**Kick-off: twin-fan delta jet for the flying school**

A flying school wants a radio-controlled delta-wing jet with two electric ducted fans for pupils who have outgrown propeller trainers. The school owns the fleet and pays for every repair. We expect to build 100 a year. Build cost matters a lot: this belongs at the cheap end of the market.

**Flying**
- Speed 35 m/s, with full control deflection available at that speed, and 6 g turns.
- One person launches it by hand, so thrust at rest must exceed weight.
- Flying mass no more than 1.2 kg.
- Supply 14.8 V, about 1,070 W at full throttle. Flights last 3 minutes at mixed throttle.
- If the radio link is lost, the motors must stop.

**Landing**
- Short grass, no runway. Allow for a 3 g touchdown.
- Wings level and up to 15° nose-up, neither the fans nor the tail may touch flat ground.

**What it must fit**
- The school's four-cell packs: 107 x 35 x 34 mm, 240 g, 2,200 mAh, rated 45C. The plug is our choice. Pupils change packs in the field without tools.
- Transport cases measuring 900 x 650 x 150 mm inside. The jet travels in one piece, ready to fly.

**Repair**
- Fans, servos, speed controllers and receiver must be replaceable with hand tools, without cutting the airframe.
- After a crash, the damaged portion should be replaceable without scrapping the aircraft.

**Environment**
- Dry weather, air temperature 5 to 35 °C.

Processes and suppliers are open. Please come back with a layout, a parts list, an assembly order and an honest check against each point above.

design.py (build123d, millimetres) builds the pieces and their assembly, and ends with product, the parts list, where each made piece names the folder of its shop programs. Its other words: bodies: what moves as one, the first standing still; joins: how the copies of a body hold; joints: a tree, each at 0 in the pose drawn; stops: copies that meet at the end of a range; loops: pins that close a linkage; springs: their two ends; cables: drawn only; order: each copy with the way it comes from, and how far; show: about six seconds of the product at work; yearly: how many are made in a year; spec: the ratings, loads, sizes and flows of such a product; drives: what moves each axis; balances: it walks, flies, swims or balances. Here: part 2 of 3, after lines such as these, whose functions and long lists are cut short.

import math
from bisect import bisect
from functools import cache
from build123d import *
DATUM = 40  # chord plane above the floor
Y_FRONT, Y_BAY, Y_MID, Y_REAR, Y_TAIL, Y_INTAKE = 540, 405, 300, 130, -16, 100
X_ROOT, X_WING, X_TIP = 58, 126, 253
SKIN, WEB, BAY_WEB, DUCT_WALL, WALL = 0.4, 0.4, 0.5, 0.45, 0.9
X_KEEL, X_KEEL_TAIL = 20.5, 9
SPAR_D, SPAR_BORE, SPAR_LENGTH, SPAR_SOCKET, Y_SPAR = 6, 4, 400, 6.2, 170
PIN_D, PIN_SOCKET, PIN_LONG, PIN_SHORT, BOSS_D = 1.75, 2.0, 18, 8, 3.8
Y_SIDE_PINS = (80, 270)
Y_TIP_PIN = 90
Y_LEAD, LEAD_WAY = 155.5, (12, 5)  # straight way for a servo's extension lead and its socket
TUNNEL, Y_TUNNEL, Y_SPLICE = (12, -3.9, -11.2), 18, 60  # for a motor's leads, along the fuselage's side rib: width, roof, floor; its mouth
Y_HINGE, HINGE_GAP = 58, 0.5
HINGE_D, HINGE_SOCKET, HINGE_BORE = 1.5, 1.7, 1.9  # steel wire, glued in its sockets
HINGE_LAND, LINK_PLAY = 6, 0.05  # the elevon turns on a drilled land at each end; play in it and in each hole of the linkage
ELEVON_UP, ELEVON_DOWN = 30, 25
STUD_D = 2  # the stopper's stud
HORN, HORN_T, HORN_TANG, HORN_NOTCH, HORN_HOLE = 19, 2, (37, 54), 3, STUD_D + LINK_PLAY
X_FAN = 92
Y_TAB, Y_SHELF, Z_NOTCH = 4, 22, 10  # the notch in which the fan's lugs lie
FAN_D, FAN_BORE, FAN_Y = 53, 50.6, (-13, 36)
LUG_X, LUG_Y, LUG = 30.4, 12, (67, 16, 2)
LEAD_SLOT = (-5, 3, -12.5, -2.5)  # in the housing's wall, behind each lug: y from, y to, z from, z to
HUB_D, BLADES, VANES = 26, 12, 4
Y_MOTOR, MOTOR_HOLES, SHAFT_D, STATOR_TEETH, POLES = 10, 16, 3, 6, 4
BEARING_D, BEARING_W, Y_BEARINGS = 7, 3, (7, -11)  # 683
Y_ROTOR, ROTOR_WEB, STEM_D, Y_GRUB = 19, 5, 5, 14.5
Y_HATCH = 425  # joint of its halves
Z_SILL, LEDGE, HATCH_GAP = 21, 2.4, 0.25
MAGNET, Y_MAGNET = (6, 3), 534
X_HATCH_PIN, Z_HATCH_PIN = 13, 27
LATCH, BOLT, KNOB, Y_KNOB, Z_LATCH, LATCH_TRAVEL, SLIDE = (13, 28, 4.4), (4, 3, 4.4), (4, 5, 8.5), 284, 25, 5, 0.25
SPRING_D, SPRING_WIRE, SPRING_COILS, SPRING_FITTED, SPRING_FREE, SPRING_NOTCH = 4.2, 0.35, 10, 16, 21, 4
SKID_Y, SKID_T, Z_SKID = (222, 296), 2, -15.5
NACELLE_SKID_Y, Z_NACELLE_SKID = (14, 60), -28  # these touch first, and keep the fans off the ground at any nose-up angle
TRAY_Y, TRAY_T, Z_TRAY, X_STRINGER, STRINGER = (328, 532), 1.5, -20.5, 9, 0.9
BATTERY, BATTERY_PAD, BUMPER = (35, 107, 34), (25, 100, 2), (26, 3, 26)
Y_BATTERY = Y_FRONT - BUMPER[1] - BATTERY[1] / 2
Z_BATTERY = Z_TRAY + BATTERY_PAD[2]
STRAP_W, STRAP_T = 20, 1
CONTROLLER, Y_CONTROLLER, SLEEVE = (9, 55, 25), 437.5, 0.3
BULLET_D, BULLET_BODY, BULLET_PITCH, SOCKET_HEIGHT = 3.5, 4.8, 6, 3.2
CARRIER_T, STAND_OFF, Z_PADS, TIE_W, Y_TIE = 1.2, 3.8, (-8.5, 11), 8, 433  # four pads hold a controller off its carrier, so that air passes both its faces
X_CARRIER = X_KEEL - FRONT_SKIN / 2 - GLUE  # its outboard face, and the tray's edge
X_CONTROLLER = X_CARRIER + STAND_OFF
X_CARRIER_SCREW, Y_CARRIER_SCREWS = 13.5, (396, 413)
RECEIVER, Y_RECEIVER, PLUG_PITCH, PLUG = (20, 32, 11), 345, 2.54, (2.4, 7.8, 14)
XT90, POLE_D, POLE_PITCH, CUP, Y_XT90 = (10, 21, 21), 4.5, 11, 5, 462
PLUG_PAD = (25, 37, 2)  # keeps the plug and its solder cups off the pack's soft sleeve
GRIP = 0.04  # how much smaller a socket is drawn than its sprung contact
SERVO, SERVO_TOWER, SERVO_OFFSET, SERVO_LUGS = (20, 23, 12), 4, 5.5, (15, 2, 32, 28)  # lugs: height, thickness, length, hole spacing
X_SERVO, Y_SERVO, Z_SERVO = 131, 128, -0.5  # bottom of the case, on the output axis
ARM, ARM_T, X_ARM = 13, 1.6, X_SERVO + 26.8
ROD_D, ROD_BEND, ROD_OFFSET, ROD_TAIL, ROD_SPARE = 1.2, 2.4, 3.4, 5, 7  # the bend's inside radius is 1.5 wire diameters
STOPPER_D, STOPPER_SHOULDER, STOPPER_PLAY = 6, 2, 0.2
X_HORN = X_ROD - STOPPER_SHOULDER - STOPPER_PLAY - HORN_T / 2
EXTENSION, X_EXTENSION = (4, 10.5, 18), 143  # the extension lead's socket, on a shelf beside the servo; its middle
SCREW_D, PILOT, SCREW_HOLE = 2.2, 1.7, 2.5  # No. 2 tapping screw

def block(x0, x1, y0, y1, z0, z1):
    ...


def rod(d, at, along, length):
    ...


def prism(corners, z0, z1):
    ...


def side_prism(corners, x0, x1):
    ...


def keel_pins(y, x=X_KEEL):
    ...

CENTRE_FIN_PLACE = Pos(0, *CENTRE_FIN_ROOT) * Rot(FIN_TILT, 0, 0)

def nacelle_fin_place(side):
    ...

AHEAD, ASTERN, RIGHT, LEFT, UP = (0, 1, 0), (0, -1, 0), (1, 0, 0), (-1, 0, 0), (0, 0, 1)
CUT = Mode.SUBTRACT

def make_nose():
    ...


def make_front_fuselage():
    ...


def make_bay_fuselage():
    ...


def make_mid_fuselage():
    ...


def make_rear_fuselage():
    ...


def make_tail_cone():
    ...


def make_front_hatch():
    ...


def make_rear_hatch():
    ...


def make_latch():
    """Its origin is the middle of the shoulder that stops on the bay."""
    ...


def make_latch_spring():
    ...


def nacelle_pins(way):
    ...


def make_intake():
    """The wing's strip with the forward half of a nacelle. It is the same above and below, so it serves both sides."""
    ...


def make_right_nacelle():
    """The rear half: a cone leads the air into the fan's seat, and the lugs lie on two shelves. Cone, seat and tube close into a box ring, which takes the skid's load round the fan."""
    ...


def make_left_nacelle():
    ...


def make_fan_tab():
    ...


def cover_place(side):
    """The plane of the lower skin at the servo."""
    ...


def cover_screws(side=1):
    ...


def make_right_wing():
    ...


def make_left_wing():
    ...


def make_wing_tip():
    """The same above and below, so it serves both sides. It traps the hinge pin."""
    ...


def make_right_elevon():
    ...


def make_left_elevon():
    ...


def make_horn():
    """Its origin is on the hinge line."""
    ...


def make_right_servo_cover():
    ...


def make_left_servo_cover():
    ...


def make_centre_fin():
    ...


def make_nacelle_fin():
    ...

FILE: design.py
# ================================================================ tray, carriers, skids, pins and rods
def carrier_screws(side):
    return [(side * X_CARRIER_SCREW, y) for y in Y_CARRIER_SCREWS]


def make_tray():
    """Narrow under the receiver, from web to web under the carriers, and as wide as the pack where the strap goes round it."""
    (y0, y1), y_strap, half = TRAY_Y, Y_BATTERY - STRAP_W / 2 - 1, BATTERY[0] / 2
    edge = [(RECEIVER[0] / 2 + 1, y0), (RECEIVER[0] / 2 + 1, Y_CARRIER_SCREWS[0] - 24), (X_CARRIER, Y_CARRIER_SCREWS[0] - 7), (X_CARRIER, y_strap), (half, y_strap), (half, y_strap + STRAP_W + 2), (BATTERY_PAD[0] / 2 + 1, y1)]
    with BuildPart() as tray:
        with BuildSketch(Plane.XY.offset(Z_TRAY - TRAY_T)):
            Polygon(*edge, *[(-x, y) for x, y in edge[::-1]], align=None)
            with Locations((0, Y_CARRIER_SCREWS[0])):
                RectangleRounded(2 * X_STRINGER - 4, 56, 5, mode=CUT)
        extrude(amount=TRAY_T)
        with BuildSketch(Plane.XY.offset(Z_TRAY - TRAY_T)), Locations(*carrier_screws(1), *carrier_screws(-1)):
            Circle(2.5)  # screw bosses
        extrude(amount=-4)
        with Locations(*[(x, y, Z_TRAY) for side in (1, -1) for x, y in carrier_screws(side)]):
            Hole(PILOT / 2)
    return tray.part


@cache
def make_right_carrier():
    """It holds a controller through the keel window, clear of the shell, and shields the pack from it."""
    thick, long, wide = CONTROLLER
    y0, y1, y_foot = Y_CONTROLLER - long / 2, Y_CONTROLLER + long / 2, Y_CARRIER_SCREWS[0] - 5
    x_back, reach, nose, pad, y_slot = X_CARRIER - CARRIER_T, STAND_OFF + 1.2, 0.8, 7, (Y_TIE - TIE_W / 2 - 0.5, Y_TIE + TIE_W / 2 + 0.5)
    with BuildPart() as pads:
        for y in (y0 - 2, y1 + 2 - pad):
            with BuildSketch(Plane.XZ.offset(-y)), Locations(*[(X_CARRIER, z) for z in Z_PADS]):
                Polygon((0, 0), (0, -nose - reach), (reach, -nose), (reach, 0), align=None)  # gusseted, so that they print without support
            extrude(amount=pad, dir=AHEAD)
        add(block(X_CONTROLLER, X_CONTROLLER + thick, y0 - 0.2, y1 + 0.2, -wide, wide), mode=CUT)  # leaves a lug at each end
    with BuildPart() as carrier:
        add(side_prism([(y_foot, Z_TRAY), (y1 + 2, Z_TRAY), (y1 + 2, wide / 2), (y0 - 2, wide / 2), (y0 - 2, -wide / 2), (y_foot, Z_TRAY + 4)], x_back, X_CARRIER))
        x_toe, x_strip, y_toe = X_CARRIER_SCREW - 4, BATTERY_PAD[0] / 2 + 2.5, Y_CARRIER_SCREWS[1] + 4
        add(prism([(x_toe, y_foot), (X_CARRIER, y_foot), (X_CARRIER, y1 + 2), (x_strip, y1 + 2), (x_strip, y_toe + 6), (x_toe, y_toe)], Z_TRAY, Z_TRAY + CARRIER_T))  # foot
        add(pads.part)
        add(block(x_back, X_CARRIER, *y_slot, -wide / 2 - 2 * STRAP_T, -wide / 2), mode=CUT)  # slot for the strap
        add([rod(SCREW_HOLE, (x, y, Z_TRAY), UP, CARRIER_T) for x, y in carrier_screws(1)], mode=CUT)
    return carrier.part


def make_left_carrier():
    return mirror(make_right_carrier(), about=Plane.YZ)


def make_skid():
    """A runner under the balance point, on which the jet comes down after its nacelle skids; the pair is also the grip for the throw."""
    y0, y1 = SKID_Y
    with BuildPart() as skid:
        with BuildSketch(Plane.YZ):
            Polygon((y0, Z_SKID), (y0, Z_SKID - 7), (y0 + 16, -DATUM), (y1 - 12, -DATUM), (y1, Z_SKID - 10), (y1, Z_SKID), align=None)
            fillet(vertices().group_by(Axis.Y)[0], 12)
            with Locations((y0 + 24, -28), (y1 - 22, -28)):
                SlotOverall(24, 11, mode=CUT)
        extrude(amount=SKID_T / 2, both=True)
    return skid.part


def make_nacelle_skid():
    """A runner under a nacelle's box ring."""
    y0, y1 = NACELLE_SKID_Y
    with BuildPart() as skid:
        with BuildSketch(Plane.YZ):
            Polygon((y0, Z_NACELLE_SKID), (y0, Z_NACELLE_SKID - 2), (y0 + 4, -DATUM), (y0 + 22, -DATUM), (y1, Z_NACELLE_SKID - 2), (y1, Z_NACELLE_SKID), align=None)
            fillet(vertices().group_by(Axis.Y)[0], 6)
        extrude(amount=SKID_T / 2, both=True)
    return skid.part


def round_stock(d, length, bore=0):
    with BuildPart() as part:
        with BuildSketch():
            Circle(d / 2)
            if bore:
                Circle(bore / 2, mode=CUT)
        extrude(amount=length / 2, both=True)
    return part.part


HINGE_PIN = X_TIP - X_WING + PIN_SHORT


def make_long_pin():
    return round_stock(PIN_D, PIN_LONG)


def make_short_pin():
    return round_stock(PIN_D, PIN_SHORT)


def make_hinge_pin():
    return round_stock(HINGE_D, HINGE_PIN)


def make_spar():
    return round_stock(SPAR_D, SPAR_LENGTH, SPAR_BORE)


Z_ARM = Z_SERVO - ARM
ROD_REACH = math.hypot(Y_SERVO - Y_HINGE, HORN + Z_ARM)
ROD_SLOPE = math.degrees(math.atan2(HORN + Z_ARM, Y_SERVO - Y_HINGE))


def make_pushrod():
    """Its origin is the middle of the Z-bend, in the servo arm's hole."""
    with BuildPart() as pushrod:
        with BuildLine() as path:
            FilletPolyline((ROD_OFFSET, -ROD_REACH - ROD_SPARE), (ROD_OFFSET, 0), (-ROD_OFFSET, 0), (-ROD_OFFSET, ROD_TAIL), radius=ROD_BEND)
        with BuildSketch(Plane((ROD_OFFSET, -ROD_REACH - ROD_SPARE, 0), z_dir=AHEAD)):
            Circle(ROD_D / 2)
        sweep(path=path.line)
    return pushrod.part


# ================================================================ bought: the fan unit, about its axis Y
def turned(profile):
    """A body of revolution about Y from (radius, y) corners."""
    with BuildPart() as part:
        with BuildSketch():
            Polygon(*profile, align=None)
        revolve(axis=Axis.Y)
    return part.part


def ring(bore, d, y0, y1):
    return turned([(bore / 2, y0), (d / 2, y0), (d / 2, y1), (bore / 2, y1)])


def round_about(shape, count, start=0):
    return [Rot(0, start + 360 * k / count, 0) * shape for k in range(count)]


def make_fan_housing():
    (y0, y1), outer, inner = FAN_Y, FAN_D / 2, FAN_BORE / 2
    with BuildPart() as housing:
        with BuildSketch(), Locations((0, LUG_Y)):
            RectangleRounded(LUG[0], LUG[1], 2)
            with Locations((LUG_X, 0), (-LUG_X, 0)):
                Circle(SCREW_HOLE / 2, mode=CUT)
        extrude(amount=LUG[2])
        add(rod(FAN_BORE + 1, (0, y0, 0), AHEAD, y1 - y0), mode=CUT)
        add(turned([(inner, y0), (outer - 0.4, y0), (outer, y0 + 0.4), (outer, y1 - 0.5), (outer - 0.5, y1), (inner, y1)]))
        add(turned([(5, Y_MOTOR), (HUB_D / 2, Y_MOTOR), (HUB_D / 2, Y_MOTOR + 6), (HUB_D / 2 - 1.5, Y_MOTOR + 6), (HUB_D / 2 - 1.5, Y_MOTOR + 2), (5, Y_MOTOR + 2)]))  # motor seat
        add(round_about(prism([(HUB_D / 2 - 0.5, Y_MOTOR), (HUB_D / 2 + 1.5, Y_MOTOR), (inner + 0.5, 0), (inner + 0.5, Y_MOTOR + 4), (HUB_D / 2 - 0.5, Y_MOTOR + 6)], -0.6, 0.6), VANES, 45))
        add([rod(2.4, (0, Y_MOTOR, side * MOTOR_HOLES / 2), AHEAD, 3) for side in (1, -1)], mode=CUT)
        add(block(-FAN_D, FAN_D, *LEAD_SLOT), mode=CUT)
    return housing.part


def make_motor_stator():
    """Base, bearing tube and six wound teeth; the leads leave the base toward -X."""
    (front, back), seat = Y_BEARINGS, BEARING_D / 2 - 0.003
    with BuildPart() as tooth:
        add(block(4, 9.4, -9, 2, -1.2, 1.2))
        with BuildSketch(Plane.YZ.offset(5.2)), Locations((-3.5, 0)):
            SlotOverall(15, 5)  # winding
        extrude(amount=3.4)
        with BuildSketch(Plane.XZ.offset(-2)):
            with BuildLine():
                Polyline((9.4, 4), (8.9, 3.6), (8.9, -3.6), (9.4, -4))
                ThreePointArc((9.4, -4), (10.2, 0), (9.4, 4))
            make_face()
        extrude(amount=11)
    with BuildPart() as stator:
        add(turned([(2.6, back + BEARING_W), (seat, back + BEARING_W), (seat, back), (4.4, back), (4.4, Y_MOTOR - 4), (11, Y_MOTOR - 4), (11.5, Y_MOTOR - 3.5), (11.5, Y_MOTOR), (seat, Y_MOTOR), (seat, front), (2.6, front)]))
        add(round_about(tooth.part, STATOR_TEETH))
        add(block(-12.5, -9, Y_MOTOR - 4, Y_MOTOR - 0.5, -4.4, 4.4))
        add([rod(2, (0, Y_MOTOR, side * MOTOR_HOLES / 2), ASTERN, 4) for side in (1, -1)], mode=CUT)
    return stator.part


def make_motor_bell():
    """Can, magnets, spoked end and shaft with its flat."""
    back, radius = Y_BEARINGS[1], HUB_D / 2
    with BuildPart() as bell:
        add(turned([(0, back - 5), (4, back - 5), (radius - 2, back - 4), (radius, back - 2), (radius, 5), (radius - 1, 5), (radius - 1, back - 2), (2.1, back - 2), (2.1, back), (SHAFT_D / 2, back), (SHAFT_D / 2, Y_ROTOR - 1), (0, Y_ROTOR - 1)]))
        add(round_about(rod(4.6, (7.6, back - 6, 0), AHEAD, 5), 6), mode=CUT)
        with BuildSketch(Plane.XY):
            with Locations((11.4, -3.5)):
                Rectangle(1.8, 12)
        magnet = revolve(axis=Axis.Y, revolution_arc=300 / POLES, mode=Mode.PRIVATE)
        add(round_about(magnet, POLES))
        add(block(-2, 2, Y_GRUB - 2.5, Y_ROTOR, SHAFT_D / 2 - 0.3, 2), mode=CUT)
    return bell.part


def make_bearing_inner():
    with BuildPart() as race:
        with BuildSketch():
            Circle(2.15)
            Circle(SHAFT_D / 2, mode=CUT)
        extrude(amount=BEARING_W)
    return race.part


def make_bearing_outer():
    """With its two shields."""
    with BuildPart() as race:
        with BuildSketch(Plane.XZ):
            Polygon((2.85, 0), (BEARING_D / 2, 0), (BEARING_D / 2, BEARING_W), (2.85, BEARING_W), (2.85, BEARING_W - 0.3), (2.2, BEARING_W - 0.3), (2.2, 0.3), (2.85, 0.3), align=None)
        revolve(axis=Axis.Z)
    return race.part


def make_magnet():
    with BuildPart() as magnet:
        Cylinder(MAGNET[0] / 2, MAGNET[1], align=(Align.CENTER, Align.CENTER, Align.MIN))
        chamfer(magnet.edges().filter_by(GeomType.CIRCLE), 0.2)
    return magnet.part


def make_rotor_adapter():
    with BuildPart() as adapter:
        add(turned([(SHAFT_D / 2, Y_MOTOR), (2.1, Y_MOTOR), (2.1, Y_MOTOR + 0.6), (4.5, Y_MOTOR + 0.6), (4.5, Y_ROTOR), (STEM_D / 2, Y_ROTOR), (STEM_D / 2, Y_ROTOR + 13), (0, Y_ROTOR + 13), (0, Y_ROTOR - 0.5), (SHAFT_D / 2, Y_ROTOR - 0.5)]))
        add(rod(3, (0, Y_GRUB, 0), UP, 6), mode=CUT)
        add(block(-3, 3, Y_ROTOR, Y_ROTOR + 14, 2, 3), mode=CUT)  # flat that drives the rotor
    return adapter.part


def make_fan_rotor():
    radius, y0, y1 = HUB_D / 2, Y_ROTOR - 2, Y_ROTOR + 12
    with BuildPart() as blade:
        for r, chord, pitch in ((radius - 1.2, 13.5, 62), (radius + 5, 14.5, 46), (FAN_BORE / 2, 15, 36)):
            with BuildSketch(Plane((0, (y0 + y1) / 2, r)).rotated((0, 0, pitch))):
                with BuildLine():
                    ThreePointArc((-chord / 2, 0), (0, 1.1), (chord / 2, 0))
                    ThreePointArc((chord / 2, 0), (0, 0.1), (-chord / 2, 0))
                make_face()
        loft()
        add(ring(HUB_D - 1, FAN_BORE - 0.6, y0 - 1, y1 + 1), mode=Mode.INTERSECT)
    with BuildPart() as rotor:
        add(turned([(0, Y_ROTOR), (radius - 1.4, Y_ROTOR), (radius - 1.4, y0), (radius, y0), (radius, y1), (radius - 1.4, y1), (radius - 1.4, Y_ROTOR + 2), (5, Y_ROTOR + 2), (5, Y_ROTOR + ROTOR_WEB), (0, Y_ROTOR + ROTOR_WEB)]))
        with BuildSketch(Plane.XZ.offset(-y1)):
            Circle(STEM_D / 2 + 0.03)
            with Locations((0, 3.03)):
                Rectangle(6, 2, mode=CUT)
        extrude(amount=y1 - y0, mode=CUT)
        add(round_about(blade.part, BLADES))
    return rotor.part


def make_spinner():
    radius, y0, base = HUB_D / 2, Y_ROTOR + ROTOR_WEB, Y_ROTOR + 12.2
    with BuildPart() as spinner:
        with BuildSketch():
            with BuildLine():
                Spline((radius, base), (radius - 3.5, base + 11), (0, base + 20), tangents=((0, 1), (-1, 0.25)))
                Polyline((0, base + 20), (0, base + 3), (STEM_D / 2, base + 3), (STEM_D / 2, y0), (4.5, y0), (4.5, base + 12), (radius - 3.5, base + 7), (radius - 1.2, base), (radius, base))
            make_face()
        revolve(axis=Axis.Y)
        add(rod(1.6, (-radius, base + 15, 0), RIGHT, HUB_D), mode=CUT)  # hole for the tommy bar
    return spinner.part


# ================================================================ bought: servo and linkage, about the output axis X
def make_servo_case():
    long, wide, thick = SERVO
    at, lug, reach, holes = SERVO_LUGS
    with BuildPart() as case:
        with BuildSketch(Plane.YZ), Locations((SERVO_OFFSET, 0)):
            RectangleRounded(wide, thick, 0.8)
        extrude(amount=long)
        with BuildSketch(Plane.YZ.offset(at)), Locations((SERVO_OFFSET, 0)):
            RectangleRounded(reach, thick - 0.4, 1)
            with Locations((holes / 2, 0), (-holes / 2, 0)):
                Circle(1, mode=CUT)
        extrude(amount=lug)
        with BuildSketch(Plane.YZ.offset(long)):
            Circle(thick / 2 - 0.3)
            with Locations((6, 0)):
                Circle(2.8)
        extrude(amount=SERVO_TOWER)
        add(rod(4.9, (long - 4, 0, 0), RIGHT, 10), mode=CUT)
    return case.part


def make_servo_arm():
    """The splined output shaft with its arm and screw."""
    x = X_ARM - X_SERVO
    with BuildPart() as arm:
        with BuildSketch(Plane.YZ.offset(x - ARM_T / 2)):
            Circle(3.4)
            Polygon((-2.7, 0), (-1.9, -ARM), (1.9, -ARM), (2.7, 0), align=None)
            with Locations((0, -ARM)):
                Circle(2)
            with Locations((0, -ARM), (0, 3 - ARM), (0, 6 - ARM)):
                Circle((ROD_D + LINK_PLAY) / 2, mode=CUT)
        extrude(amount=ARM_T)
        add([rod(4.8, (SERVO[0] - 3.95, 0, 0), RIGHT, 9), rod(6.4, (SERVO[0] + SERVO_TOWER + 0.1, 0, 0), RIGHT, 2.5), rod(3.8, (x, 0, 0), RIGHT, 2)])
    return arm.part


X_STOPPER_NUT = -STOPPER_SHOULDER - HORN_T - 2 * STOPPER_PLAY


def make_stopper():
    """Its origin is where the rod crosses it."""
    with BuildPart() as stopper:
        add([rod(STOPPER_D, (-STOPPER_SHOULDER, 0, 0), RIGHT, 6), rod(STUD_D, (X_STOPPER_NUT - 2.2, 0, 0), RIGHT, 5)])
        add(rod(ROD_D + 0.1, (0.05, -STOPPER_D, 0), AHEAD, 2 * STOPPER_D), mode=CUT)
        add(rod(3, (0, 0, 0), RIGHT, 6), mode=CUT)
    return stopper.part


# ================================================================ bought: supply and radio
def make_battery():
    with BuildPart() as battery:
        with BuildSketch(Plane.XZ):
            RectangleRounded(BATTERY[0], BATTERY[2], 2.5)
            with Locations(*[(side * BATTERY[0] / 2, k * BATTERY[2] / 4) for side in (1, -1) for k in (-1, 0, 1)]):
                Circle(0.6, mode=CUT)  # the four cells, under their sleeve
        extrude(amount=BATTERY[1] / 2, both=True)
    return battery.part


def make_plug_pad():
    """Two mated halves of hook-and-loop tape; its origin is under its front edge."""
    with BuildPart() as pad:
        Box(*PLUG_PAD, align=(Align.CENTER, Align.MAX, Align.MIN))
        fillet(pad.edges().filter_by(Axis.Z), 3)
    return pad.part


def make_battery_pad():
    """Two mated halves of hook-and-loop tape, which hold the pack lengthwise."""
    with BuildPart() as pad:
        Box(*BATTERY_PAD, align=(Align.CENTER, Align.CENTER, Align.MIN))
        fillet(pad.edges().filter_by(Axis.Z), 3)
    return pad.part


def make_bumper():
    with BuildPart() as bumper:
        Box(*BUMPER, align=(Align.CENTER, Align.MAX, Align.CENTER))
        fillet(bumper.edges().filter_by(Axis.Y), 3)
    return bumper.part


def strap(wide, high, long):
    """A hook-and-loop strap, drawn tight round that rectangle."""
    with BuildPart() as part:
        with BuildSketch(Plane.XZ):
            RectangleRounded(wide + 2 * STRAP_T, high + 2 * STRAP_T, STRAP_T)
            Rectangle(wide, high, mode=CUT)
        extrude(amount=long / 2, both=True)
    return part.part


TIE_SPAN = CARRIER_T + STAND_OFF + CONTROLLER[0]


def make_strap():
    return strap(BATTERY[0], BATTERY[2] + BATTERY_PAD[2] + TRAY_T, STRAP_W)


def make_controller_strap():
    return strap(TIE_SPAN, CONTROLLER[2], TIE_W)


def make_controller():
    """Board, processor, regulator, capacitor, supply pads, three bullet sockets, switches and heat spreader in a shrink sleeve. The spreader shows on the +X face."""
    thick, long, wide = CONTROLLER
    phases, under, over = (-BULLET_PITCH, 0, BULLET_PITCH), 4.5, 6.1  # the board's two faces
    with BuildPart() as controller:
        with BuildSketch(Plane.XZ), Locations((thick / 2, 0)):
            RectangleRounded(thick, wide, 1.5)
            RectangleRounded(thick - 2 * SLEEVE, wide - 2 * SLEEVE, 1.5 - SLEEVE, mode=CUT)
        extrude(amount=long / 2, both=True)
        add(block(thick - 1, thick, -long / 2 + 12, long / 2 - 8, -10, 10), mode=CUT)  # window over the spreader
        add(block(under, over, -long / 2, long / 2, -wide / 2 + 0.1, wide / 2 - 0.1))
        add([block(over, 7.2, y - 3, y + 3, z - 2.5, z + 2.5) for y in (-11, -2, 7, 16) for z in phases])
        add(block(7.2, thick - SLEEVE, -long / 2 + 10, long / 2 - 6, -11, 11))
        add([block(3.3, under, -8, -1, -3.5, 3.5), block(1.2, under, 4, 10, 1, 7), block(3.1, under, 4, 10, -7, -2)])
        add([block(SLEEVE, under, 15, 21, z - 1.6, z + 1.6) for z in (2.5, -2.5)])
        add(rod(thick - 1, (thick / 2, long / 2 - 3, 0), AHEAD, 14))
        add([rod(BULLET_BODY + 2 * SLEEVE, (SOCKET_HEIGHT, -long / 2, z), AHEAD, 10) for z in phases])
        add([rod(BULLET_D - GRIP, (SOCKET_HEIGHT, -long / 2, z), AHEAD, 8) for z in phases], mode=CUT)
    return controller.part


def make_lead_plug():
    """Its body is covered by a shrink sleeve right up to the socket."""
    sleeved = BULLET_BODY / 2 + SLEEVE
    return turned([(0, -8), (sleeved - 0.6, -8), (sleeved, -6), (sleeved, 0), (BULLET_D / 2, 0), (BULLET_D / 2, 6.5), (1.1, 7.3), (0, 7.3)])


PLUG_X, PLUG_Y, Z_HEADER = [PLUG_PITCH * k for k in (-1.5, -0.5, 0.5, 1.5)], 9, 4


def make_receiver():
    with BuildPart() as receiver:
        Box(*RECEIVER, align=(Align.CENTER, Align.CENTER, Align.MIN))
        fillet(receiver.edges().filter_by(Axis.Z), 2)
        add(block(-3 * PLUG_PITCH - 0.1, 3 * PLUG_PITCH + 0.1, PLUG_Y - 4.1, PLUG_Y + 4.1, Z_HEADER, RECEIVER[2]), mode=CUT)
        with BuildSketch(Plane.XY.offset(Z_HEADER)), Locations((0, PLUG_Y)), GridLocations(PLUG_PITCH, PLUG_PITCH, 6, 3):
            Rectangle(0.64, 0.64)
        extrude(amount=6)
        add(rod(3, (5, -8, RECEIVER[2]), UP, 0.6))  # bind button
    return receiver.part


def make_servo_plug():
    with BuildPart() as plug:
        Box(*PLUG, align=(Align.CENTER, Align.CENTER, Align.MIN))
        chamfer(plug.edges().filter_by(Axis.Z).group_by(Axis.X)[-1], 0.6)  # key
        with BuildSketch(), GridLocations(1, PLUG_PITCH, 1, 3):
            Rectangle(0.64 - GRIP, 0.64 - GRIP)
        extrude(amount=6.5, mode=CUT)
    return plug.part


def make_extension_socket():
    """Its origin is the floor on which the servo's plug stops."""
    with BuildPart() as housing:
        Box(*EXTENSION)
        Box(PLUG[0] + 0.2, PLUG[1] + 0.2, PLUG[2], align=(Align.CENTER, Align.CENTER, Align.MIN), mode=CUT)
        with BuildSketch(), GridLocations(1, PLUG_PITCH, 1, 3):
            Rectangle(0.64, 0.64)
        extrude(amount=6)
    return housing.part


def xt90_outline(inset):
    half, high = XT90[0] / 2 - inset, XT90[2] / 2 - inset
    return Face(Wire.make_polygon([(x, 0, z) for x, z in ((-half, -high), (half, -high), (half, high - 2.8), (half - 2.8, high), (2.8 - half, high), (-half, high - 2.8))]))


def make_harness_plug():
    """XT90, male; its origin is its mouth."""
    with BuildPart() as plug:
        extrude(xt90_outline(0), amount=XT90[1], dir=ASTERN)
        extrude(xt90_outline(0.9), amount=11, dir=ASTERN, mode=CUT)
        add([rod(POLE_D, (0, -XT90[1] - CUP, z), AHEAD, XT90[1] + CUP - 1) for z in (POLE_PITCH / 2, -POLE_PITCH / 2)])
    return plug.part


def make_battery_plug():
    """XT90, female, so that no live pin stands bare."""
    with BuildPart() as plug:
        extrude(xt90_outline(0), amount=2 * CUP, dir=AHEAD)
        extrude(xt90_outline(0.95), amount=10.8, dir=ASTERN)
        add([rod(POLE_D + 0.6, (0, 2 * CUP, z), AHEAD, CUP) for z in (POLE_PITCH / 2, -POLE_PITCH / 2)])
        add([rod(POLE_D - GRIP, (0, 0, z), ASTERN, 11) for z in (POLE_PITCH / 2, -POLE_PITCH / 2)], mode=CUT)
    return plug.part


# ================================================================ bought: screws
def pan_screw(d, length, head, high, point):
    with BuildPart() as screw:
        with BuildSketch(Plane.XZ):
            Polygon((0, -length), (d / 2 - point / 2, -length), (d / 2, point - length), (d / 2, 0), (head / 2, 0), (head / 2, high / 2), (head / 3, high), (0, high), align=None)
        revolve(axis=Axis.Z)
        with BuildSketch(Plane.XY.offset(high)):
            Rectangle(head * 0.55, 0.5)
            Rectangle(0.5, head * 0.55)
        extrude(amount=-high * 0.6, mode=CUT)
    return screw.part


def make_fan_screw():
    return pan_screw(SCREW_D, 9.5, 4.2, 1.8, 1.8)


def make_cover_screw():
    return pan_screw(SCREW_D, 6.5, 4.2, 1.8, 1.8)


def make_motor_screw():
    return pan_screw(2, 5, 4, 1.6, 0.3)


def make_set_screw():
    with BuildPart() as screw:
        Cylinder(1.5, 3, align=(Align.CENTER, Align.CENTER, Align.MAX))
        chamfer(screw.edges().sort_by(Axis.Z)[0], 0.35)
        with BuildSketch():
            RegularPolygon(0.75, 6, major_radius=False)
        extrude(amount=-1.2, mode=CUT)
    return screw.part


def make_stopper_nut():
    with BuildPart() as nut:
        with BuildSketch():
            RegularPolygon(2, 6, major_radius=False)
            Circle(1, mode=CUT)
        extrude(amount=1.6)
    return nut.part


# ================================================================ where everything stands
AIRFRAME = Pos(0, 0, DATUM)
SIDES = (1, -1)  # right, left
ALONG_X, ALONG_Y = Rot(0, 90, 0), Rot(-90, 0, 0)


def flip(side):
    """Half a turn about Y puts a right-hand piece on the left."""
    return Rot(0, 0 if side > 0 else 180, 0)


def world(x, y, z):
    return [x, y, z + DATUM]


def hand(side):
    return "Right" if side > 0 else "Left"


def copy_of(name, side, each=1, k=0):
    return f"{name}-{SIDES.index(side) * each + k + 1}"


FUSELAGE_JOINTS = [(Y_BAY, X_KEEL, "Bay fuselage-1", "Front fuselage-1"), (Y_FRONT, X_KEEL, "Front fuselage-1", "Nose-1"), (Y_MID, X_KEEL, "Bay fuselage-1", "Mid fuselage-1"), (Y_REAR, X_KEEL, "Mid fuselage-1", "Rear fuselage-1"), (Y_TAIL, X_KEEL_TAIL, "Rear fuselage-1", "Tail cone-1")]
LONG_PINS = [(Pos(at) * ALONG_Y, a, b) for y, x, a, b in FUSELAGE_JOINTS for at in keel_pins(y, x)]


def wing_pins(side):
    nacelle, intake, wing = f"{hand(side)} nacelle-1", copy_of("Intake", side), f"{hand(side)} wing-1"
    across = lambda x, y: Pos(side * x, y, 0) * ALONG_X
    return [
        *[(Pos(side * x, y, z) * ALONG_Y, intake, nacelle) for (x, y, z), way in nacelle_pins(AHEAD)],
        (across(X_ROOT, Y_SIDE_PINS[0]), "Rear fuselage-1", nacelle),
        (across(X_ROOT, Y_SIDE_PINS[1]), "Mid fuselage-1", intake),
        (across(X_WING, Y_SIDE_PINS[0]), nacelle, wing),
        (across(X_WING, Y_SIDE_PINS[1]), intake, wing),
        (across(X_TIP, Y_TIP_PIN), wing, copy_of("Wing tip", side)),
    ]


SHORT_PINS = [*wing_pins(1), *wing_pins(-1), *[(Pos(side * X_HATCH_PIN, Y_HATCH, Z_HATCH_PIN) * ALONG_Y, "Rear hatch-1", "Front hatch-1") for side in SIDES]]


def fan_place(side):
    return AIRFRAME * Pos(side * X_FAN, 0, 0)


def servo_place(side):
    return AIRFRAME * Pos(side * X_SERVO, Y_SERVO, Z_SERVO)


def rod_place(side):
    return AIRFRAME * Pos(side * X_ARM, Y_SERVO, Z_ARM) * Rot(ROD_SLOPE, 0, 0) * flip(side)


def stopper_place(side):
    return rod_place(side) * Pos(ROD_OFFSET, -ROD_REACH, 0)


Z_EXTENSION = Z_SERVO + (SERVO[2] - EXTENSION[0]) / 2


def extension_place(side):
    return AIRFRAME * Pos(side * X_EXTENSION, Y_LEAD, Z_EXTENSION) * Rot(0, side * 90, 0)


Y_BULLET = Y_CONTROLLER - CONTROLLER[1] / 2
X_BULLET = X_CONTROLLER + SOCKET_HEIGHT
Z_PACK = Z_BATTERY + BATTERY[2]
Z_XT90 = Z_PACK + PLUG_PAD[2] + XT90[0] / 2
XT90_PLACE = Pos(0, Y_XT90, Z_XT90) * ALONG_X
PHASES = (-1, 0, 1)
Y_SPRING = Y_MID - LATCH[1] + SPRING_NOTCH - SPRING_FITTED

if __name__ == "__main__":
    intake, tip, side_fin, tab, skid, horn = make_intake(), make_wing_tip(), make_nacelle_fin(), make_fan_tab(), make_skid(), make_horn()
    long_pin, short_pin, hinge_pin, pushrod = make_long_pin(), make_short_pin(), make_hinge_pin(), make_pushrod()
    housing, stator, bell, adapter, rotor, spinner = make_fan_housing(), make_motor_stator(), make_motor_bell(), make_rotor_adapter(), make_fan_rotor(), make_spinner()
    inner, outer, case, arm, stopper, nut = make_bearing_inner(), make_bearing_outer(), make_servo_case(), make_servo_arm(), make_stopper(), make_stopper_nut()
    controller, controller_strap, lead_plug = make_controller(), make_controller_strap(), make_lead_plug()
    servo_plug, extension_socket, magnet, nacelle_skid = make_servo_plug(), make_extension_socket(), make_magnet(), make_nacelle_skid()
    fan_screw, cover_screw, motor_screw, set_screw = make_fan_screw(), make_cover_screw(), make_motor_screw(), make_set_screw()
    assembly = Compound(children=[
        AIRFRAME * make_nose(),  # Nose-1
        AIRFRAME * make_front_fuselage(),  # Front fuselage-1
        AIRFRAME * make_bay_fuselage(),  # Bay fuselage-1
        AIRFRAME * make_mid_fuselage(),  # Mid fuselage-1
        AIRFRAME * make_rear_fuselage(),  # Rear fuselage-1
        AIRFRAME * make_tail_cone(),  # Tail cone-1
        AIRFRAME * make_front_hatch(),  # Front hatch-1
        AIRFRAME * make_rear_hatch(),  # Rear hatch-1
        AIRFRAME * Pos(0, Y_MID, Z_LATCH) * make_latch(),  # Latch-1
        AIRFRAME * Pos(0, Y_SPRING, Z_LATCH) * ALONG_Y * make_latch_spring(),  # Latch spring-1
        *[AIRFRAME * Pos(0, Y_MAGNET, z) * magnet for z in (Z_SILL - MAGNET[1], Z_SILL)],  # Magnet
        AIRFRAME * make_tray(),  # Tray-1
        *[AIRFRAME * Pos(side * X_KEEL, 0, 0) * skid for side in SIDES],  # Skid
        *[fan_place(side) * nacelle_skid for side in SIDES],  # Nacelle skid
        *[AIRFRAME * flip(side) * intake for side in SIDES],  # Intake
        AIRFRAME * make_right_nacelle(),  # Right nacelle-1
        AIRFRAME * make_left_nacelle(),  # Left nacelle-1
        AIRFRAME * make_right_wing(),  # Right wing-1
        AIRFRAME * make_left_wing(),  # Left wing-1
        *[AIRFRAME * flip(side) * tip for side in SIDES],  # Wing tip
        AIRFRAME * make_right_elevon(),  # Right elevon-1
        AIRFRAME * make_left_elevon(),  # Left elevon-1

        AIRFRAME * CENTRE_FIN_PLACE * make_centre_fin(),  # Centre fin-1
        *[AIRFRAME * nacelle_fin_place(side) * side_fin for side in SIDES],  # Nacelle fin
        AIRFRAME * Pos(0, Y_SPAR, 0) * ALONG_X * make_spar(),  # Spar-1
        *[AIRFRAME * place * long_pin for place, a, b in LONG_PINS],  # Long pin
        *[AIRFRAME * place * short_pin for place, a, b in SHORT_PINS],  # Short pin
        *[AIRFRAME * Pos(side * (X_WING + X_TIP) / 2, Y_HINGE, 0) * ALONG_X * hinge_pin for side in SIDES],  # Hinge pin
        *[AIRFRAME * Pos(side * X_HORN, Y_HINGE, 0) * horn for side in SIDES],  # Horn
        *[servo_place(side) * flip(side) * case for side in SIDES],  # Servo case
        *[servo_place(side) * Rot(0, 0, 90 - 90 * side) * arm for side in SIDES],  # Servo arm
        *[rod_place(side) * pushrod for side in SIDES],  # Pushrod
        *[stopper_place(side) * stopper for side in SIDES],  # Stopper
        *[stopper_place(side) * Pos(ROD_D / 2 + 3, 0, 0) * ALONG_X * set_screw for side in SIDES],  # Stopper screw
        *[stopper_place(side) * Pos(X_STOPPER_NUT - 1.6, 0, 0) * ALONG_X * nut for side in SIDES],  # Stopper nut
        AIRFRAME * cover_place(1) * make_right_servo_cover(),  # Right servo cover-1
        AIRFRAME * cover_place(-1) * make_left_servo_cover(),  # Left servo cover-1
        *[AIRFRAME * cover_place(side) * Pos(x, y, 0) * Rot(180, 0, 0) * cover_screw for side in SIDES for x, y in cover_screws(side)],  # Cover screw
        *[fan_place(side) * Pos(x * LUG_X, Y_TAB, 0) * tab for side in SIDES for x in SIDES],  # Fan tab
        *[fan_place(side) * housing for side in SIDES],  # Fan housing
        *[fan_place(side) * flip(side) * stator for side in SIDES],  # Motor stator
        *[fan_place(side) * bell for side in SIDES],  # Motor bell
        *[fan_place(side) * Pos(0, y, 0) * ALONG_Y * outer for side in SIDES for y in Y_BEARINGS],  # Bearing outer ring
        *[fan_place(side) * Pos(0, y, 0) * ALONG_Y * inner for side in SIDES for y in Y_BEARINGS],  # Bearing inner ring
        *[fan_place(side) * adapter for side in SIDES],  # Rotor adapter
        *[fan_place(side) * Pos(0, Y_GRUB, SHAFT_D / 2 - 0.3 + 3) * set_screw for side in SIDES],  # Adapter screw
        *[fan_place(side) * rotor for side in SIDES],  # Fan rotor
        *[fan_place(side) * spinner for side in SIDES],  # Spinner
        *[fan_place(side) * Pos(0, Y_MOTOR + 2, z * MOTOR_HOLES / 2) * ALONG_Y * motor_screw for side in SIDES for z in SIDES],  # Motor screw
        *[fan_place(side) * Pos(x * LUG_X, LUG_Y, LUG[2]) * fan_screw for side in SIDES for x in SIDES],  # Fan screw
        AIRFRAME * make_right_carrier(),  # Right carrier-1
        AIRFRAME * make_left_carrier(),  # Left carrier-1
        *[AIRFRAME * Pos(x, y, Z_TRAY + CARRIER_T) * cover_screw for side in SIDES for x, y in carrier_screws(side)],  # Carrier screw
        *[AIRFRAME * Pos(side * X_CONTROLLER, Y_CONTROLLER, 0) * flip(side) * controller for side in SIDES],  # Controller
        *[AIRFRAME * Pos(side * (X_CONTROLLER + CONTROLLER[0] - TIE_SPAN / 2), Y_TIE, 0) * controller_strap for side in SIDES],  # Controller strap
        *[AIRFRAME * Pos(side * X_BULLET, Y_BULLET, k * BULLET_PITCH) * lead_plug for side in SIDES for k in PHASES],  # Lead plug
        AIRFRAME * Pos(0, Y_RECEIVER, Z_TRAY) * make_receiver(),  # Receiver-1
        *[AIRFRAME * Pos(x, Y_RECEIVER + PLUG_Y, Z_TRAY + Z_HEADER) * servo_plug for x in PLUG_X],  # Servo plug
        *[extension_place(side) * servo_plug for side in SIDES],  # Servo plug
        *[extension_place(side) * extension_socket for side in SIDES],  # Extension socket
        AIRFRAME * Pos(0, Y_XT90 + 2 * CUP, Z_PACK) * make_plug_pad(),  # Plug pad-1
        AIRFRAME * XT90_PLACE * make_harness_plug(),  # Harness plug-1
        AIRFRAME * XT90_PLACE * make_battery_plug(),  # Battery plug-1
        AIRFRAME * Pos(0, Y_FRONT, Z_BATTERY + BATTERY[2] / 2) * make_bumper(),  # Bumper-1
        AIRFRAME * Pos(0, TRAY_Y[1] - BATTERY_PAD[1] / 2 - 1, Z_TRAY) * make_battery_pad(),  # Battery pad-1
        AIRFRAME * Pos(0, Y_BATTERY, Z_BATTERY + BATTERY[2] / 2) * make_battery(),  # Battery-1
        AIRFRAME * Pos(0, Y_BATTERY, (Z_PACK + Z_TRAY - TRAY_T) / 2) * make_strap(),  # Strap-1
    ])


# ================================================================ the product
BLUE, YELLOW, BLACK = "#4a8ad8 plastic", "#f7dc10 plastic", "black plastic"
MOTOR, SERVO_UNIT = "brushless outrunner motor 2627, 4600 rpm/V, 14.8 V 40 A", "metal-gear micro servo 9 g class, 5 V, 0.2 N m"


def made(name, finish, material="ASA", **more):
    return {name: {"folder": name.lower().replace(" ", "_"), "material": material, "finish": finish, **more}}


def bought(name, what, finish, material, grams, **more):
    return {name: {"bought": what, "finish": finish, "material": material, "grams": grams, **more}}


def thread(male, d, pitch, start, end):
    return {"male": male, "d": d, "pitch": pitch, "from": list(start), "to": list(end)}


def put(*copies, way=None, travel=20, **more):
    return {"put": list(copies), **({"from": list(way), "travel": travel} if way else {}), **more}


def pins(kind, table, *pieces):
    """The pins of that kind whose first socket is in one of pieces[0] and whose second is in one of pieces[1]."""
    return [f"{kind}-{k + 1}" for k, (place, a, b) in enumerate(table) if a in pieces[0] and b in pieces[1]]


def fuselage_steps(first, second, way):
    return [put(*pins("Long pin", LONG_PINS, [first], [second]), way=way), put(second, way=way)]


def wing_plug(side):
    """The plug on a servo's own lead; the first four are in the receiver."""
    return copy_of("Servo plug", side, k=len(PLUG_X))


def side_joins(side):
    own = lambda name, each=1, k=0: copy_of(name, side, each, k)
    nacelle, wing, elevon = (f"{hand(side)} {name}-1" for name in ("nacelle", "wing", "elevon"))
    glued = [
        (own("Intake"), nacelle), (own("Intake"), "Mid fuselage-1"), (own("Intake"), "Bay fuselage-1"), (nacelle, "Rear fuselage-1"),
        (wing, own("Intake")), (wing, nacelle), (own("Wing tip"), wing), ("Spar-1", wing), ("Spar-1", own("Intake")),
        (own("Horn"), elevon), (own("Nacelle fin"), nacelle), (own("Skid"), "Mid fuselage-1"), (own("Nacelle skid"), nacelle),
        (own("Hinge pin"), nacelle), (own("Hinge pin"), own("Wing tip")),  # a drop of epoxy at the bottom of each socket
        (own("Servo case"), wing), (own("Extension socket"), wing),  # hot-melt, which peels off when a servo is changed
        *[(own("Fan tab", 2, k), nacelle) for k in (0, 1)],  # epoxy
        (own("Stopper nut"), own("Stopper")),  # thread locker, as the stopper swivels in the horn
    ]
    pressed = [
        # the motor's bearings, with the fits that its maker gives them
        *[(own("Bearing outer ring", 2, k), own("Motor stator")) for k in (0, 1)],
        *[(own("Bearing inner ring", 2, k), own("Motor bell")) for k in (0, 1)],
        # these plugs hold by their sprung contacts and pull out by hand
        *[(own("Lead plug", 3, k), own("Controller")) for k in (0, 1, 2)],
        (wing_plug(side), own("Extension socket")),
    ]
    tied = [(own("Controller strap"), own("Controller")), (own("Controller strap"), f"{hand(side)} carrier-1")]
    return [[*pair, kind] for kind, pairs in (("glue", glued), ("press", pressed), ("tie", tied)) for pair in pairs]


def side_bodies(side):
    own, name = (lambda name, each=1, k=0: copy_of(name, side, each, k)), hand(side).lower()
    return {
        f"{name} fan": [own("Motor bell"), own("Bearing inner ring", 2), own("Bearing inner ring", 2, 1), own("Rotor adapter"), own("Adapter screw"), own("Fan rotor"), own("Spinner")],
        f"{name} elevon": [f"{hand(side)} elevon-1", own("Horn")],
        f"{name} servo arm": [own("Servo arm")],
        f"{name} pushrod": [own("Pushrod"), own("Stopper"), own("Stopper screw"), own("Stopper nut")],
    }


def side_joints(side):
    """A positive angle lowers an elevon's trailing edge."""
    name = hand(side).lower()
    return [
        {"name": f"{name} fan", "type": "hinge", "on": "airframe", "moves": f"{name} fan", "at": world(side * X_FAN, Y_MOTOR - 1, 0), "axis": AHEAD},
        {"name": f"{name} elevon", "type": "hinge", "on": "airframe", "moves": f"{name} elevon", "at": world(side * (X_WING + X_TIP) / 2, Y_HINGE, 0), "axis": RIGHT, "range": [-ELEVON_UP, ELEVON_DOWN]},
        {"name": f"{name} servo", "type": "hinge", "on": "airframe", "moves": f"{name} servo arm", "at": world(side * (X_SERVO + SERVO[0]), Y_SERVO, Z_SERVO), "axis": RIGHT},
        {"name": f"{name} pushrod", "type": "hinge", "on": f"{name} servo arm", "moves": f"{name} pushrod", "at": world(side * X_ARM, Y_SERVO, Z_ARM), "axis": RIGHT},
    ]


def side_drives(side):
    name = hand(side).lower()
    return [
        {"joint": f"{name} fan", "by": [copy_of("Motor stator", side), copy_of("Motor bell", side)], "rated": 0.075, "peak": 0.083, "speed": 300000},  # 2.08 mN m/A at 36 and 40 A; 50,000 rpm
        {"joint": f"{name} elevon", "by": [copy_of("Servo case", side), copy_of("Servo arm", side)], "rated": 0.1, "peak": round(0.2 * HORN / ARM, 2), "speed": 370},
    ]


def side_loads(side):
    """Air on a fully raised elevon at 35 m/s, lift on the outer wing in a 6 g turn, and a fan's thrust."""
    return [
        {"on": f"{hand(side)} elevon-1", "newtons": 5, "way": [0, 0, -1], "at": world(side * (X_WING + X_TIP) / 2, Y_HINGE - 15, 0)},
        {"on": f"{hand(side)} wing-1", "newtons": 10, "way": [0, 0, 1], "at": world(side * 180, Y_SPAR - 20, 0)},
        {"on": copy_of("Fan housing", side), "newtons": 8, "way": [0, 1, 0], "at": world(side * X_FAN, Y_MOTOR, 0)},
    ]


def side_steps(side):
    own, name = (lambda name, each=1, k=0: copy_of(name, side, each, k)), hand(side).lower()
    nacelle, wing, elevon, cover = (f"{hand(side)} {piece}-1" for piece in ("nacelle", "wing", "elevon", "servo cover"))
    intake, out, inward, down = own("Intake"), (side, 0, 0), (-side, 0, 0), (0, 0, -1)
    short = lambda first, second: pins("Short pin", SHORT_PINS, first, second)
    off_cover = [round(-v, 4) for v in Plane(cover_place(side)).z_dir]
    off_fin = [round(v, 4) for v in Plane(nacelle_fin_place(side)).z_dir]
    bearing = lambda k: (own("Bearing outer ring", 2, k), own("Bearing inner ring", 2, k))
    return [
        put(*short(["Rear fuselage-1", "Mid fuselage-1"], [nacelle, intake]), way=out),
        {"group": f"{name} nacelle", "steps": [put(intake), put(*short([intake], [nacelle]), way=ASTERN), put(nacelle, way=ASTERN), put(own("Fan tab", 2), own("Fan tab", 2, 1), way=ASTERN, travel=30), put(own("Nacelle skid"), way=down)]},
        # The extension lead hangs out of the fuselage's side; its socket goes through the intake's conduit and then the wing's root rib as each slides up the spar
        put(f"@{name} nacelle", way=out, travel=150),
        put(*short([nacelle, intake], [wing]), way=out),
        put(wing, way=out, travel=90),
        put(own("Extension socket"), path=[[side * 12, 0, 0], [0, -20, 0], [0, 0, -25]]),
        {"group": f"{name} elevon", "steps": [put(elevon), put(own("Horn"), way=down), put(own("Stopper"), way=out), put(own("Stopper nut"), way=inward)]},
        put(f"@{name} elevon", way=ASTERN, travel=60),
        put(own("Hinge pin"), way=out, travel=140),
        put(*short([wing], [own("Wing tip")]), way=out),
        put(own("Wing tip"), way=out),
        put(own("Servo case"), own("Servo arm"), way=down, travel=30),
        put(wing_plug(side), path=[[side * 19, 0, 0], [0, -20, 0], [0, 0, -25]]),
        put(cover, way=off_cover),
        put(own("Cover screw", 2), own("Cover screw", 2, 1), way=off_cover),
        put(own("Pushrod"), in_place="threaded"),
        put(own("Stopper screw"), way=out),
        # The fan unit is bought assembled, with its motor and bearings; these two groups are its maker's steps
        {"group": f"{name} motor", "steps": [
            put(own("Motor stator")),  # held by the rim of its base throughout
            put(*bearing(1), way=ASTERN),  # rear bearing, pressed by its outer ring
            put(own("Motor bell"), way=ASTERN, travel=40),  # a tube anvil backs the rear inner ring through the empty front seat
            put(*bearing(0), way=AHEAD),  # front bearing, pressed by both rings at once, with an anvil under the bell's hub
            put(own("Rotor adapter"), way=AHEAD),
            put(own("Adapter screw"), way=UP),
        ]},
        {"group": f"{name} fan", "steps": [put(own("Fan housing")), put(f"@{name} motor", way=ASTERN, travel=50), put(own("Motor screw", 2), own("Motor screw", 2, 1), way=AHEAD, travel=35), put(own("Fan rotor"), way=AHEAD, travel=30), put(own("Spinner"), way=AHEAD)]},
        # A draw wire takes the motor's leads up the straight tunnel, and they are brought out through the keel window and the hatch
        put(f"@{name} fan", way=ASTERN, travel=70),
        put(own("Fan screw", 2), own("Fan screw", 2, 1), way=UP),
        {"group": f"{name} controller", "steps": [put(f"{hand(side)} carrier-1"), put(own("Controller"), way=out), put(own("Controller strap"), in_place="threaded"), put(*[own("Lead plug", 3, k) for k in range(3)], way=ASTERN)]},
        put(f"@{name} controller", path=[[-side * (TIE_SPAN + 4), 0, 0], [0, 0, 60]]),
        put(own("Carrier screw", 2), own("Carrier screw", 2, 1), way=UP, travel=60),
        put(own("Nacelle fin"), way=off_fin),
    ]


CORE_D, CORE_PITCH, CORES = 1.1, 1.2, {-1: "brown plastic", 0: "red plastic", 1: "orange plastic"}  # earth, 5 V, signal


def cable(d, finish, side, points):
    return {"d": d, "finish": finish, "through": [["airframe", world(side * x, y, z), [side * u, v, w]] for (x, y, z), (u, v, w) in points]}


PHASE_D, SUPPLY_D, MAIN_D = 2, 3.5, 4.5  # silicone wire: a motor's own 18 AWG, which lies in the airstream; 14 AWG; 12 AWG
PHASE_COLOURS = ("black rubber", "dark red rubber", "black rubber")


def in_tunnel(k, y):
    wide, roof, floor = TUNNEL
    return (X_ROOT - SKIN - wide / 2 + (SUPPLY_D + 0.2) * k, y, (roof + floor) / 2), AHEAD


def motor_lead(side, k, finish):
    """From the motor's base through the slot in the housing, and into the tunnel's mouth to its splice."""
    step = 2.4 * k
    return cable(PHASE_D, finish, side, [
        ((X_FAN - 12.5, Y_MOTOR - 2.2, step), (-1, -0.15, -0.1)),
        ((X_FAN - 25, -1.5, step - 7.3), (-1, -0.6, -0.2)),
        ((X_FAN - 35 + step, -1.5, step * 0.7 - 7.5), (-1, 0.6, -0.1)),
        in_tunnel(k, Y_TUNNEL - 2),
        in_tunnel(k, Y_SPLICE + 15 * k),
    ])


def phase_lead(side, k, finish):
    """From the splice up the tunnel, and through the bay's side duct to the controller. Its bow there lets the controller be lifted out."""
    step = (SUPPLY_D + 0.2) * k
    return cable(SUPPLY_D, finish, side, [
        in_tunnel(k, Y_SPLICE + 15 * k),
        in_tunnel(k, Y_MID),
        ((X_KEEL + 14 + step, Y_MID + 32, 2 + step / 2), (-0.2, 1, 0.1)),
        ((X_KEEL + 24 + step / 2, Y_MID + 66, step), AHEAD),
        ((X_BULLET, Y_BULLET - 8, k * BULLET_PITCH), AHEAD),
    ])


def into_plug(side, x_plug, way, k):
    """The last bend of one core, which arrives heading that way along Y."""
    x, y, z = side * x_plug, Y_RECEIVER + PLUG_Y, Z_TRAY + Z_HEADER + PLUG[2]
    return [((x, y - way * 10, z + 9 + CORE_PITCH * k), (0, way, 0)), ((x, y + way * PLUG_PITCH * k, z), (0, 0, -1))]


def servo_core(side, k):
    """The servo's own lead: out through the notch in the cradle, and round in a loop of slack to its plug."""
    step, y_case, x_plug = CORE_PITCH * k, Y_SERVO + SERVO_OFFSET + SERVO[1] / 2, X_EXTENSION + PLUG[2]
    return cable(CORE_D, CORES[k], side, [
        ((X_SERVO + 2.5, y_case, Z_SERVO + step), AHEAD),
        ((X_EXTENSION - 2, y_case + 7, step - 1), RIGHT),
        ((x_plug + 5, y_case + 4, step - 1), (1, -0.6, 0)),
        ((x_plug + 17, y_case - 4, step), RIGHT),
        ((x_plug + 25, y_case + 3, step + 1), AHEAD),
        ((x_plug + 14, Y_LEAD + step, Z_EXTENSION + step / 2), LEFT),
        ((x_plug, Y_LEAD + PLUG_PITCH * k, Z_EXTENSION), LEFT),
    ])


def extension_core(side, x_plug, k):
    """From its socket through the conduit, and forward between the keel webs to the receiver."""
    step = CORE_PITCH * k
    return cable(CORE_D, CORES[k], side, [
        ((X_EXTENSION - EXTENSION[2] / 2, Y_LEAD + PLUG_PITCH * k, Z_EXTENSION), LEFT),
        *[((x, Y_LEAD + step, 0), LEFT) for x in (X_WING - 2, X_FAN, X_ROOT, X_KEEL)],
        ((6 + step, Y_SPAR, 8), (-0.1, 1, 0.3)),
        ((4, Y_SPAR + 60, 12 + step), AHEAD),
        *into_plug(side, x_plug, 1, k),
    ])


def throttle_core(side, x_plug, k):
    """In through the keel window, and under the supply leads' loops to the receiver."""
    z = CORE_PITCH * k
    return cable(CORE_D, CORES[k], side, [
        ((X_CONTROLLER + 5.3, Y_BULLET, 10.6 + z), ASTERN),
        ((X_KEEL, Y_BULLET - 10, 10.6 + z), (-1, -0.2, -0.3)),
        ((4, Y_BULLET - 24, 3 + z), (-0.3, -1, 0)),
        *into_plug(side, x_plug, -1, k),
    ])


def pole_lead(d, pole, side, points):
    return cable(d, "red rubber" if pole > 0 else "black rubber", side, points)


def supply_lead(side, pole):
    """From a cup of the harness plug, which takes two leads, back in a half circle through the keel window, and forward between carrier and controller to its pad. The loop lets the plug be lifted out."""
    near = side * pole
    x_cup, x_run, z_run = (near * POLE_PITCH + SUPPLY_D) / 2, X_CARRIER + STAND_OFF / 2, 2.5 * near
    y_turn, across = Y_BULLET - 10 + 3 * side * (near < 0), (x_run - x_cup, 0, z_run - Z_XT90)
    return pole_lead(SUPPLY_D, pole, side, [
        ((x_cup, Y_XT90 - XT90[1] - CUP, Z_XT90), ASTERN),
        ((x_cup, y_turn, Z_XT90), ASTERN),
        (((x_cup + x_run) / 2, y_turn - math.hypot(*across) / 2, (Z_XT90 + z_run) / 2), across),
        ((x_run, y_turn, z_run), AHEAD),
        ((x_run, Y_CONTROLLER + 8, z_run), AHEAD),
        ((X_CONTROLLER, Y_CONTROLLER + 18, z_run), (0.3, 1, 0)),
    ])


def battery_lead(pole):
    """It leaves the pack's sleeve near the front and lies back along its top."""
    x, y_front = pole * POLE_PITCH / 2, Y_BATTERY + BATTERY[1] / 2
    return pole_lead(MAIN_D, pole, 1, [((x, y_front - 14, Z_PACK), (0, -1, 0.5)), ((x, y_front - 34, Z_XT90), ASTERN), ((x, Y_XT90 + 3 * CUP, Z_XT90), ASTERN)])


product = {
    "name": "Printed twin-fan delta jet",
    "yearly": 100,
    "pieces": {
        **{name: piece for name in ("Nose", "Front fuselage", "Bay fuselage", "Mid fuselage", "Rear fuselage", "Tail cone", "Front hatch", "Rear hatch", "Intake", "Right nacelle", "Left nacelle", "Right wing", "Left wing", "Right servo cover", "Left servo cover", "Skid", "Nacelle skid") for piece in made(name, BLUE).values()},
        **{name: piece for name in ("Wing tip", "Right elevon", "Left elevon", "Centre fin", "Nacelle fin", "Horn") for piece in made(name, YELLOW).values()},
        **{name: piece for name in ("Latch", "Tray", "Long pin", "Short pin") for piece in made(name, "white plastic").values()},
        **made("Fan tab", BLUE),
        **made("Right carrier", BLUE),
        **made("Left carrier", BLUE),
        **made("Latch spring", "stainless steel", "stainless steel 304"),
        **made("Hinge pin", "stainless steel", "stainless steel 304"),
        **made("Pushrod", "stainless steel", "stainless spring steel 301"),
        **bought("Spar", "pultruded carbon tube 6 x 4 x 400", BLACK, "carbon fibre", 9.7),
        **bought("Fan housing", "50 mm ducted fan housing", BLACK, "PA6-GF30", 15),
        **bought("Motor stator", MOTOR, "copper", "steel", 26, threads=[thread(False, 2, 0.4, (0, Y_MOTOR, z * MOTOR_HOLES / 2), (0, Y_MOTOR - 4, z * MOTOR_HOLES / 2)) for z in SIDES]),
        **bought("Motor bell", MOTOR, "blackened steel", "steel", 23),
        **bought("Rotor adapter", "fan rotor adapter, 3 mm bore to M5", "aluminium", "aluminium 6061-T6", 1.9, threads=[thread(True, STEM_D, 0.8, (0, Y_ROTOR + ROTOR_WEB - 1, 0), (0, Y_ROTOR + 13, 0)), thread(False, 3, 0.5, (0, Y_GRUB, 1.2), (0, Y_GRUB, 4.5))]),
        **bought("Fan rotor", "50 mm fan rotor, 12 blades", BLACK, "PA6-GF30", 5.3),
        **bought("Spinner", "fan spinner 26 mm, M5", BLACK, "PA6-GF30", 4.5, threads=[thread(False, STEM_D, 0.8, (0, Y_ROTOR + ROTOR_WEB, 0), (0, Y_ROTOR + 15, 0))]),
        **bought("Servo case", SERVO_UNIT, BLACK, "ABS", 11.5),
        **bought("Servo arm", SERVO_UNIT, "white plastic", "PA6", 1.5),
        **bought("Stopper", "pushrod stopper for 1.2 mm wire, M3 and M2", "brass", "brass C360", 1.2, threads=[thread(False, 3, 0.5, (0, 0, 0), (4, 0, 0)), thread(True, 2, 0.4, (X_STOPPER_NUT, 0, 0), (X_STOPPER_NUT - 2.2, 0, 0))]),
        **bought("Controller", "brushless speed controller 40 A, 14.8 V, with 5 V 3 A regulator and low-voltage cut-off", "green plastic", "FR4", 37),
        **bought("Lead plug", "bullet plug 3.5 mm, 50 A, with shrink sleeve", "gold", "brass C360", 1),
        **bought("Receiver", "2.4 GHz six-channel receiver 5 V with failsafe", "dark grey plastic", "ABS", 8),
        **bought("Servo plug", "three-pin servo plug 2.54 mm", BLACK, "PA6", 0.4),
        **bought("Extension socket", "three-pin servo socket 2.54 mm", BLACK, "PA6", 0.7),
        **bought("Harness plug", "XT90 plug, male, 90 A", "yellow plastic", "PA6", 7),
        **bought("Battery plug", "XT90 plug, female, 90 A", "yellow plastic", "PA6", 7),
        **bought("Battery", "lithium-polymer battery pack 4S 14.8 V 2200 mAh 45C with leads", "grey plastic", "lithium-polymer cells", 240),
        **bought("Plug pad", "self-adhesive hook-and-loop tape 25 mm", BLACK, "fabric", 0.5),
        **bought("Battery pad", "self-adhesive hook-and-loop tape 25 mm, 100 long", BLACK, "fabric", 1.4),
        **bought("Bumper", "self-adhesive foam pad 3 mm", BLACK, "foam", 0.2),
        **bought("Strap", "hook-and-loop strap 20 mm", "red plastic", "fabric", 2),
        **bought("Controller strap", "hook-and-loop strap 8 mm", BLACK, "fabric", 0.4),
        "Bearing inner ring": {"bought": "BEARING 683"},
        "Bearing outer ring": {"bought": "BEARING 683"},
        "Magnet": {"bought": "MAGNET 6x3"},
        "Fan screw": {"bought": "TAPPING 2.2x9.5"},
        "Cover screw": {"bought": "TAPPING 2.2x6.5"},
        "Carrier screw": {"bought": "TAPPING 2.2x6.5"},
        # Motor, adapter and stopper screws go in with thread locker
        "Motor screw": {"bought": "ISO7045 M2x5"},
        "Adapter screw": {"bought": "ISO4026 M3x3"},
        "Stopper screw": {"bought": "ISO4026 M3x3"},
        "Stopper nut": {"bought": "ISO4032 M2"},
    },
    # The airframe is glued with medium cyanoacrylate.
    "bodies": {"airframe": ["Bay fuselage-1"], "latch": ["Latch-1"], **side_bodies(1), **side_bodies(-1)},
    "joins": [
        *[[a, b, "glue"] for y, x, a, b in FUSELAGE_JOINTS],
        *[[f"{kind}-{k + 1}", piece, "glue"] for kind, table in (("Long pin", LONG_PINS), ("Short pin", SHORT_PINS)) for k, (place, *pieces) in enumerate(table) for piece in pieces],
        *[[*pair, "glue"] for pair in (("Rear hatch-1", "Front hatch-1"), ("Tray-1", "Bay fuselage-1"), ("Tray-1", "Front fuselage-1"), ("Spar-1", "Mid fuselage-1"), ("Centre fin-1", "Tail cone-1"), ("Centre fin-1", "Rear fuselage-1"), ("Magnet-1", "Front fuselage-1"), ("Magnet-2", "Front hatch-1"), ("Bumper-1", "Nose-1"))],
        ["Magnet-1", "Magnet-2", "magnet"],
        # Self-adhesive hook-and-loop tape, whose halves part by hand
        ["Receiver-1", "Tray-1", "glue"],
        ["Battery pad-1", "Tray-1", "glue"],
        ["Battery-1", "Battery pad-1", "glue"],
        ["Plug pad-1", "Battery-1", "glue"],
        ["Harness plug-1", "Plug pad-1", "glue"],
        # These plugs hold by their sprung contacts and pull out by hand
        *[[f"Servo plug-{k + 1}", "Receiver-1", "press"] for k in range(len(PLUG_X))],
        ["Battery plug-1", "Harness plug-1", "press"],
        ["Strap-1", "Battery-1", "tie"],
        ["Strap-1", "Tray-1", "tie"],
        *side_joins(1),
        *side_joins(-1),
    ],
    "joints": [*side_joints(1), *side_joints(-1), {"name": "latch", "type": "slide", "on": "airframe", "moves": "latch", "at": world(0, Y_KNOB, Z_LATCH), "axis": AHEAD, "range": [-LATCH_TRAVEL, 0]}],
    "stops": [{"joint": "latch", "at": 0, "between": ["Latch-1", "Bay fuselage-1"]}, {"joint": "latch", "at": -LATCH_TRAVEL, "between": ["Latch-1", "Mid fuselage-1"]}],
    "loops": [{"between": [f"{hand(side).lower()} pushrod", f"{hand(side).lower()} elevon"], "at": world(side * X_HORN, Y_HINGE, -HORN), "axis": RIGHT} for side in SIDES],
    "springs": [{"copy": "Latch spring-1", "from": ["airframe", world(0, Y_SPRING, Z_LATCH)], "to": ["latch", world(0, Y_SPRING + SPRING_FITTED, Z_LATCH)]}],
    "drives": [*side_drives(1), *side_drives(-1)],
    "balances": True,  # it flies, stable by its balance point ahead of the neutral point; it has no gyro, and at rest it stands on its four skids
    # Rail 14.8 V: battery (99 A at most) - 12 AWG - XT90 plug - a red and a black 14 AWG lead to each controller (40 A each, 72 A together at full throttle).
    # Motors: each one's own three leads are spliced to 14 AWG, soldered, sleeved and staggered inside its tunnel, and plug into its controller. They are sensorless and have no brake.
    # Rail 5 V, 3 A: the right controller's regulator - its three-core throttle lead - receiver - a three-core extension to a socket in each servo bay - the servo's own lead (0.7 A at stall).
    # The left throttle lead has its red core lifted. The servos' potentiometers are inside them.
    # Stop: throttle cut and failsafe in the receiver, low-voltage cut-off in the controllers; pulling the XT90 plug isolates everything.
    # As on all such models there is no fuse. The pack is charged outside the jet through its balance lead, which is left off
    "cables": [
        *[battery_lead(pole) for pole in SIDES],
        *[supply_lead(side, pole) for side in SIDES for pole in SIDES],
        *[lead(side, k, finish) for lead in (phase_lead, motor_lead) for side in SIDES for k, finish in zip(PHASES, PHASE_COLOURS)],
        *[servo_core(side, k) for side in SIDES for k in CORES],
        *[extension_core(side, x, k) for side, x in ((1, PLUG_X[3]), (-1, PLUG_X[0])) for k in CORES],
        *[throttle_core(1, PLUG_X[2], k) for k in CORES],
        *[throttle_core(-1, PLUG_X[1], k) for k in CORES if k],
    ],
